Upholstery, canvas and webbing workshops that run walking-foot lockstitch machines change needles after anything from a shift to a few weeks.
We want our own industrial sewing machine needle for these customers, sold in packs of ten.

1. Volume: 5,000,000 needles a year, all of one system and size.
2. Fit: system DPx17. The needle bar has a plain round bore of 2.02 mm, 13 mm deep to a flat stop, with one side screw. The system's shank is round, 1.98 to 2.00 mm as finished. The top of the eye sits 38.9 mm below the stop, within 0.1 mm.
3. Size: metric size Nm 125, a 1.25 mm blade. It works through a 2 mm hole in the feed dog.
4. Room: no more than 6 mm of needle below the top of the eye.
5. Hook: its tip passes behind the needle, 0.35 mm from the bore's axis and 1.2 to 1.5 mm above the eye. It must clear the needle by no more than 0.1 mm, and pick up the loop every time.
6. Thread: up to 0.33 mm thick, threaded from the side away from the hook, and not frayed by the needle.
7. Loads: 30 N along the axis when piercing leather, and 3 N sideways at the eye, at right angles to the line towards the hook. No buckling and no permanent bend.
8. Duty: up to 3,000 stitches a minute on a 36 mm stroke, dry apart from silicone on the thread. It must last at least one shift.
9. Price: a cheap consumable. Cost matters more than anything except correct stitching.

We are a general components maker with casting, moulding, sheet metal, forging, machining, grinding and heat treatment in house, and the usual outside suppliers of stock, tooling and surface finishing.

---

The machine fixes both ends of this needle. The bar's bore and stop set the top, the hook sets the back of the blade just above the eye, and the thread sets the eye. What is left to me is how to carry 30 N down a slender blade that has to be cut away on both sides.

The needle is one piece. I measure heights from the tip. With 5.5 mm below the top of the eye, the overall length is 38.9 + 5.5 = 44.4 mm.

**Two strands, treated differently**

A lockstitch needs a loop on the hook's side as the needle starts to rise. The work must therefore grip the strand at the back while the strand at the front slides. Grooves down both sides would let both strands slide, and no loop would swell. So the front gets a long groove and the back stays plain, apart from the hook's clearance and a short groove at the eye.

The long groove is 0.5 mm wide, and its floor lies 0.05 mm in front of the axis. After the lips are rounded it is 0.46 mm deep in the 1.25 mm blade, so a 0.33 mm thread lies below the lips. It runs out in an arc of 12.5 mm radius just under the shank.

At the back, a plain blade reaches 0.625 mm from the axis and the hook passes at 0.35 mm, so they would collide. I cut a scarf with its floor 0.3 mm behind the axis, which leaves the hook 0.05 mm. After its corners are blended, the floor is level from about 1.0 to 4.4 mm above the eye, so the hook's crossing at 1.2 to 1.5 mm falls on flat metal. Ramps of 30 degrees below and 15 degrees above lead out of it. Between groove and scarf there is 0.35 mm of web.

The eye is a round-ended slot, 0.55 by 1.45 mm. The thickest thread fills 0.33 / 0.55 = 60% of its width, which is as tight as I want it. Front and back mouths flare to 0.8 mm and run out on the point about 1 mm below the eye. At the top of the eye the web ends in a rounded bead 0.3 mm thick, and the thread rides on that. The eye's edges have R0.12 and all the other lips R0.08, since a sharp edge here would saw the thread.

**A blade that doesn't buckle**

Nm 125 fixes 1.25 mm just above the scarf. The simplest blade would keep that diameter up to the shoulder. With the groove cut, its weaker axis has about 0.07 mm⁴. As a strut clamped at the bar with 31.4 mm free and the tip unsupported, it buckles at π² × 210,000 × 0.07 / (4 × 31.4²) = 37 N. That is too close to 30 N for a part that may already be slightly bent.

A taper helps. From 1.25 mm at 11.5 mm above the tip to 1.5 mm at 28.1 mm, with a short cone up to the shank, the blade has about 0.11 mm⁴ midway, and the same sum gives 58 N. The thinner lower end takes a little off, so I carry 55 N as an estimate.

That taper is still too limp sideways. Beside the eye the blade has 0.32 mm a side in the feed dog's hole, and 3 N would move the eye about 0.4 mm. So I follow the taper only up to 1.32 mm, at 16.1 mm above the tip, and a 15 mm cone leads from there to the 2.00 mm shank. This blade is nowhere thinner than the plain taper, so the 55 N still holds. Adding up its bend in four lengths from the eye, 3 N moves the eye 3 / (3 × 210,000) × (6.7³ / 0.10 + (11.3³ − 6.7³) / 0.13 + (18.8³ − 11.3³) / 0.23 + (26.6³ − 18.8³) / 0.54) = 0.27 mm.

Sideways, the worst section is the foot of the cone: 3 N × 11.3 mm = 34 N·mm on about 0.22 mm³, or 155 MPa. At the eye, the two cheeks keep about 0.43 mm² at their thinnest, so piercing gives 30 / 0.43 = 70 MPa. Hardened steel carries both easily. Stiffness governs the blade, not strength.

Beside the eye the blade swells to 1.35 mm, so that the hole is opened slightly wider than the 1.25 mm length behind it, which then rubs less. The cone passes 1.35 mm again about 17 mm above the tip, so the relief covers only the lower blade.

The point is a centred cone of 19 degrees with a tip radius of 0.08 mm. A 15 degree cone would part the yarns more gently, but it adds about 1 mm below the eye and breaks the 6 mm limit.

**Shank and stop**

The shank is a full cylinder. A flat would set the needle's angle only if the bar had a seat for it, and this bar has a plain bore. The screw holds by friction, and the operator turns the scarf towards the hook. The butt is a 0.6 mm cone that finds the bore. After rounding, its flat is about 0.47 mm across, and piercing presses it on the stop at 30 / 0.17 = 175 MPa.

**Making five million of them**

I choose 100Cr6 bearing steel wire, hardened to 60 HRC. It holds a fine point and springs back from bending. Hard chromium lowers friction against the work and thread, which matters when the needle peaks at π × 0.036 × 50 = 5.7 m/s with no oil.

The natural route for this volume is to swage the blade and press the grooves between dies. We have neither a rotary swager nor a cold die press for wire, so I lay out a machined route and keep the shape open to front and back, so that dies could form it later.

The order follows from how hard a 1.25 mm blade is to hold. Wire of 2.2 mm is cut, and its butt end is milled to a small square lug that indexes it. The point is rough-turned. Then the full-size wire lies in a V-block, supported, while a 0.5 mm saw cuts the long groove in one pass; the groove's end arcs are the saw's own radius. The scarf and the eye's mouths are milled in the same block. The mouths' floors pass 0.05 mm beyond the axis, so the two cuts meet and no drill is needed. A broach trims the eye to its slot.

The lug comes off when the butt is turned. Only then is the blade form-ground between centreless wheels, by up to 0.48 mm a side. Hardening follows, with all the grooves already cut, and then straightening to 0.02 mm. The shank keeps 0.1 mm a side for grinding hard. I grind it to about 1.984 mm, and 3 µm of chromium brings it to 1.99 mm. Tumbling and abrasive cord through the eye finish the thread's path before plating, and a bake afterwards drives out hydrogen.

Wire is the only stock bought in, and there is nothing to assemble. To fit the needle, push it up to the stop, turn the scarf to the hook, tighten the screw, thread it from the groove side and turn the handwheel once by hand.

**Against the list**

1. Volume: to be tested. I estimate 35 s of cutting a needle, which is about 48,600 machine hours a year, or nine machines running 5,400 hours each.
2. Fit: met by the shank, at 1.99 mm as plated against 1.98 to 2.00 mm. The eye's top is drawn 38.9 mm from the butt, but that turning the butt holds this within 0.1 mm is still to be shown on trial needles.
3. Size: the blade meets it, with a diameter of 1.25 mm just above the scarf. At rest the swell has 0.32 mm a side in the feed dog's hole. Under 3 N the eye moves 0.27 mm, and an off-centre shank and straightness can add 0.02 mm each, which makes 0.31 mm. The 0.01 mm left rests on a rigid clamp, so even the side load alone isn't shown to clear until the bend is measured in a needle bar. Piercing adds to the bend. Sideways the blade has about 0.24 mm⁴ on average and buckles at π² × 210,000 × 0.24 / (4 × 31.4²) = 126 N, so with 30 N on the point the eye moves 0.27 / (1 − 30 / 126) = 0.35 mm and can touch the hole's edge: missed with both loads at once. The cone must start lower and the swell be slimmer, unless the buyer, still to be asked, can rule out both loads together. The cone bends less but takes up more room, and at 28.1 mm above the tip it has 0.07 mm a side. The strand at the back has no groove there, and from about 16.5 mm above the tip the cone leaves less than the 0.33 mm of the thickest thread, so the hole's edge could pinch it. How far up the cone the feed dog comes at the bottom of the stroke is to be tested, and so are the larger holes that the cone opens in the work. If it comes above 16.5 mm, the cone needs a flat at the back, and the buckling a new sum.
4. Room: met, 5.5 mm against 6 mm.
5. Hook: 0.05 mm nominal. A 1.98 mm shank pushed to one side of the bore shifts it by 0.02 mm, and straightness by another 0.02 mm, which leaves 0.01 to 0.09 mm before any error in the scarf or in the angle it is turned to. Limits for these two must be worked out before release. To be tested, as is the loop.
6. Thread: it fits the eye and lies below the groove's lips along the blade, except at the bead, where the groove is 0.31 mm deep and the thickest thread stands 0.02 mm above them. Fraying is to be tested, and depends on the cord polishing, for which we have no station yet.
7. Loads: met by calculation, at 55 N against 30 N in buckling. With both loads at once the sideways stress stays below 155 / (1 − 30 / 55) = 340 MPa, since the blade is stiffer in that direction than in the one that buckles at 55 N. The yield is near 2,000 MPa. Straightening also needs a station.
8. Duty: to be tested. I expect the needle to reach 150 to 250 °C, and at 60 HRC this steel starts to soften between 200 and 250 °C. If it does, it must be tempered hotter, at a lower hardness. Eight hours are 3,000 × 480 = 1.44 million stitches, so the test must cover fatigue too.
9. Price: missed. Machined this way, the needle costs more than it can sell for. Swaging and die pressing are the cure, and I would settle that investment before launch.

One weakness stays open: nothing keys the needle, so it can be fitted with the scarf facing the wrong way, and the hook then strikes the blade. Each pack must show which way the scarf faces, and the buyer must be asked whether that is enough.

design.py (build123d, millimetres) builds the pieces and their assembly, and ends with product, the parts list, where each made piece names the folder of its shop programs. Its other words: order: each copy with the way it comes from, and how far; stands: false if it is held, hung or bolted down; mounted: what a wall, door or bench holds; part_of: the larger machine; yearly: how many are made in a year; spec: the ratings, loads, sizes and flows of such a product.

FILE: design.py
"""Industrial sewing machine needle, system DPx17 (135x17), size Nm 125/20, round point."""
from math import radians, sin, tan

from build123d import *


# The tip is the origin; the long groove faces -Y and the scarf +Y. Names that end in _Z are heights above the tip.
LENGTH = 44.4
SHANK_D = 2.0  # system DPx17, +0/-0.02 as plated: slides into the needle bar, whose screw clamps it
BUTT_TO_EYE = 38.9  # system DPx17: the butt meets the stop in the needle bar
SHANK_L = 13.3
BUTT_D, BUTT_L, BUTT_R = 0.7, 0.6, 0.3
SHOULDER_L, SHOULDER_R = 15.0, 20.0  # a long cone, so that the eye stays clear of the feed dog under side load
ROOT_D = 1.32
BLADE_D = 1.25  # size Nm 125
TAPER_END_Z, WAIST_Z = 11.5, 6.5
SWELL_D, SWELL_R = 1.35, 5.0
POINT_ANGLE, POINT_R, TIP_R = 19, 15.0, 0.08
EYE_W, EYE_L, EYE_EDGE_R = 0.55, 1.45, 0.12
LIP_R = 0.08  # all round the long groove, the eye's mouths and the scarf
BLEND_R = 0.1  # where a mouth meets the long groove or the scarf

GROOVE_W, GROOVE_RUNOUT_R = 0.5, 12.5
GROOVE_LOW_Z, GROOVE_HIGH_Z = 7.2, 26.2  # its floor is level between these, and runs out just under the shank
GROOVE_FLOOR, GROOVE_CORNER_R = 0.05, 0.1  # floor in front of the axis

SCARF_FLOOR = 0.3  # behind the axis
SCARF_LOW_Z, SCARF_HIGH_Z = 6.2, 10.0  # level from 1 above the eye, where the hook's tip passes
SCARF_LOW_ANGLE, SCARF_HIGH_ANGLE, SCARF_R = 30, 15, 1.0

# The eye has the same round-bottomed mouth at the front and at the back
MOUTH_W, MOUTH_CORNER_R = 0.8, 0.39
MOUTH_HIGH_Z, MOUTH_LOW_Z, MOUTH_RIM = 7.9, 2.7, 0.75  # its floor begins and ends in the air, so far from the axis
FLARE_Z, FLARE_R = 5.95, 1.0
BEAD_FLOOR, BEAD_Z, BEAD_R = 0.15, 5.58, 0.2  # the thread rides on this bead at the top of the eye
THROAT_FLOOR, THROAT_LOW_Z, THROAT_R = -0.05, 4.17, 0.42  # past the axis, so that the two mouths meet
THROAT_ANGLE = 45
POINT_GROOVE_FLOOR, POINT_GROOVE_Z, POINT_GROOVE_R = 0.24, 3.45, 0.5

SHANK_Z = LENGTH - SHANK_L
ROOT_Z = SHANK_Z - SHOULDER_L
EYE_TOP_Z = LENGTH - BUTT_TO_EYE
EYE_Z = EYE_TOP_Z - EYE_L / 2
HALF_POINT = radians(POINT_ANGLE / 2)
APEX_Z = TIP_R - TIP_R / sin(HALF_POINT)
POINT_Z = APEX_Z + SWELL_D / 2 / tan(HALF_POINT)
FRONT, BACK = Plane.YZ.rotated((0, 0, 180)), Plane.YZ


def outline():
    """Half section of the round body, as (radius, height): point, swell, blade, shoulder, shank and butt."""
    with BuildSketch() as section:
        with BuildLine():
            tip = CenterArc((0, TIP_R), TIP_R, -90, 90 - POINT_ANGLE / 2)
            Polyline(tip @ 1, (SWELL_D / 2, POINT_Z), (SWELL_D / 2, EYE_TOP_Z), (BLADE_D / 2, WAIST_Z),
                     (BLADE_D / 2, TAPER_END_Z), (ROOT_D / 2, ROOT_Z), (SHANK_D / 2, SHANK_Z),
                     (SHANK_D / 2, LENGTH - BUTT_L), (BUTT_D / 2, LENGTH), (0, LENGTH), (0, 0))
        make_face()
        for z, radius in ((POINT_Z, POINT_R), (EYE_TOP_Z, SWELL_R), (WAIST_Z, SWELL_R), (ROOT_Z, SHOULDER_R),
                          (LENGTH - BUTT_L, BUTT_R), (LENGTH, BUTT_R)):
            fillet(section.vertices().filter_by_position(Axis.Y, z - 0.001, z + 0.001).sort_by(Axis.X)[-1], radius)
    return section.sketch


def scarf_line():
    """The scarf's upper ramp, level floor and lower ramp, as (distance from the axis, height)."""
    rise = SHANK_D / 2 - SCARF_FLOOR
    with BuildLine() as line:
        FilletPolyline((SHANK_D / 2, SCARF_HIGH_Z + rise / tan(radians(SCARF_HIGH_ANGLE))),
                       (SCARF_FLOOR, SCARF_HIGH_Z), (SCARF_FLOOR, SCARF_LOW_Z),
                       (SHANK_D / 2, SCARF_LOW_Z - rise / tan(radians(SCARF_LOW_ANGLE))), radius=SCARF_R)
    return line.wire()


def mouth_line():
    """A mouth's floor, likewise: in along the flare, over the bead, through the eye and out by the point groove."""
    slope = tan(radians(THROAT_ANGLE))
    with BuildLine() as line:
        FilletPolyline((MOUTH_RIM, MOUTH_HIGH_Z), (BEAD_FLOOR, FLARE_Z), (BEAD_FLOOR, BEAD_Z),
                       (THROAT_FLOOR, BEAD_Z - (BEAD_FLOOR - THROAT_FLOOR) / slope), (THROAT_FLOOR, THROAT_LOW_Z),
                       (POINT_GROOVE_FLOOR, THROAT_LOW_Z - (POINT_GROOVE_FLOOR - THROAT_FLOOR) / slope),
                       (POINT_GROOVE_FLOOR, POINT_GROOVE_Z), (MOUTH_RIM, MOUTH_LOW_Z),
                       radius=[FLARE_R, BEAD_R, THROAT_R, THROAT_R, POINT_GROOVE_R, POINT_GROOVE_R])
    return line.wire()


def recess(side, floor, width, corner=0):
    """The room above a floor line, at the front or the back."""
    with BuildPart() as room:
        with BuildSketch(side):
            with BuildLine():
                add(floor)
                Polyline(floor @ 1, (SHANK_D, (floor @ 1).Y), (SHANK_D, (floor @ 0).Y), floor @ 0)
            make_face()
        extrude(amount=width / 2, both=True)
        if corner:
            fillet(room.faces().filter_by(Axis.X).edges().filter_by_position(Axis.Y, -MOUTH_RIM, MOUTH_RIM), corner)
    return room.part


def make_needle():
    section, scarf = outline(), recess(BACK, scarf_line(), SHANK_D)
    front_mouth, back_mouth = (recess(side, mouth_line(), MOUTH_W, MOUTH_CORNER_R) for side in (FRONT, BACK))

    # The long groove shelters the thread; its floor rises to the bead and blends into the front mouth.
    with BuildPart() as front:
        with BuildSketch(FRONT):
            with Locations((GROOVE_FLOOR + GROOVE_RUNOUT_R, (GROOVE_LOW_Z + GROOVE_HIGH_Z) / 2)):
                SlotCenterToCenter(GROOVE_HIGH_Z - GROOVE_LOW_Z, 2 * GROOVE_RUNOUT_R, rotation=90)
        extrude(amount=GROOVE_W / 2, both=True)
        fillet(front.faces().filter_by(Axis.X).edges(), GROOVE_CORNER_R)
        add(front_mouth)
        fillet(front.edges(Select.NEW), BLEND_R)

    # The scarf lets the hook's tip pass into the thread's loop; the back mouth is the short groove
    with BuildPart() as back:
        add(scarf)
        add(back_mouth)
        fillet(back.edges(Select.NEW), BLEND_R)

    with BuildPart() as needle:
        with BuildSketch(Plane.XZ):
            add(section)
        revolve(axis=Axis.Z)

        with BuildSketch(Plane.XZ):
            with Locations((0, EYE_Z)):
                SlotOverall(EYE_L, EYE_W, rotation=90)
        extrude(amount=SHANK_D / 2, both=True, mode=Mode.SUBTRACT)

        # Lips and eye are rounded, so that they fray neither the thread nor the work.
        for room in (front, back):
            add(room.part, mode=Mode.SUBTRACT)
            edges = needle.edges(Select.NEW)
            eye = edges.filter_by_position(Axis.Y, -BEAD_FLOOR, BEAD_FLOOR)
            fillet(edges - eye, LIP_R)
            fillet(eye, EYE_EDGE_R)
    return needle.part


if __name__ == "__main__":
    needle = make_needle()
    assembly = Compound(children=[
        Location((0, 0, 0)) * needle,  # Needle-1
    ])

product = {
    "name": "Industrial sewing machine needle DPx17, Nm 125/20",
    "yearly": 5000000,
    "pieces": {"Needle": {"folder": "needle", "material": "bearing steel 100Cr6", "finish": "chrome"}},
    "order": [{"put": ["Needle-1"]}],
    "stands": False,
    "mounted": ["Needle-1"],  # only the shank is held, by the machine's needle bar, which also gives the stroke
    "part_of": "walking-foot lockstitch sewing machine",
    "spec": {
        "size": [SHANK_D, SHANK_D, LENGTH],
        "grams": 0.6,
        "mates": [["Needle-1", "DPx17 needle shank", [0, 0, LENGTH], [0, 0, 1]]],
        "loads": [{"on": "Needle-1", "newtons": 30, "way": [0, 0, 1], "at": [0, 0, 0]},  # piercing leather
                  {"on": "Needle-1", "newtons": 3, "way": [1, 0, 0], "at": [-SWELL_D / 2, 0, EYE_Z]}],  # needle feed
    },
}
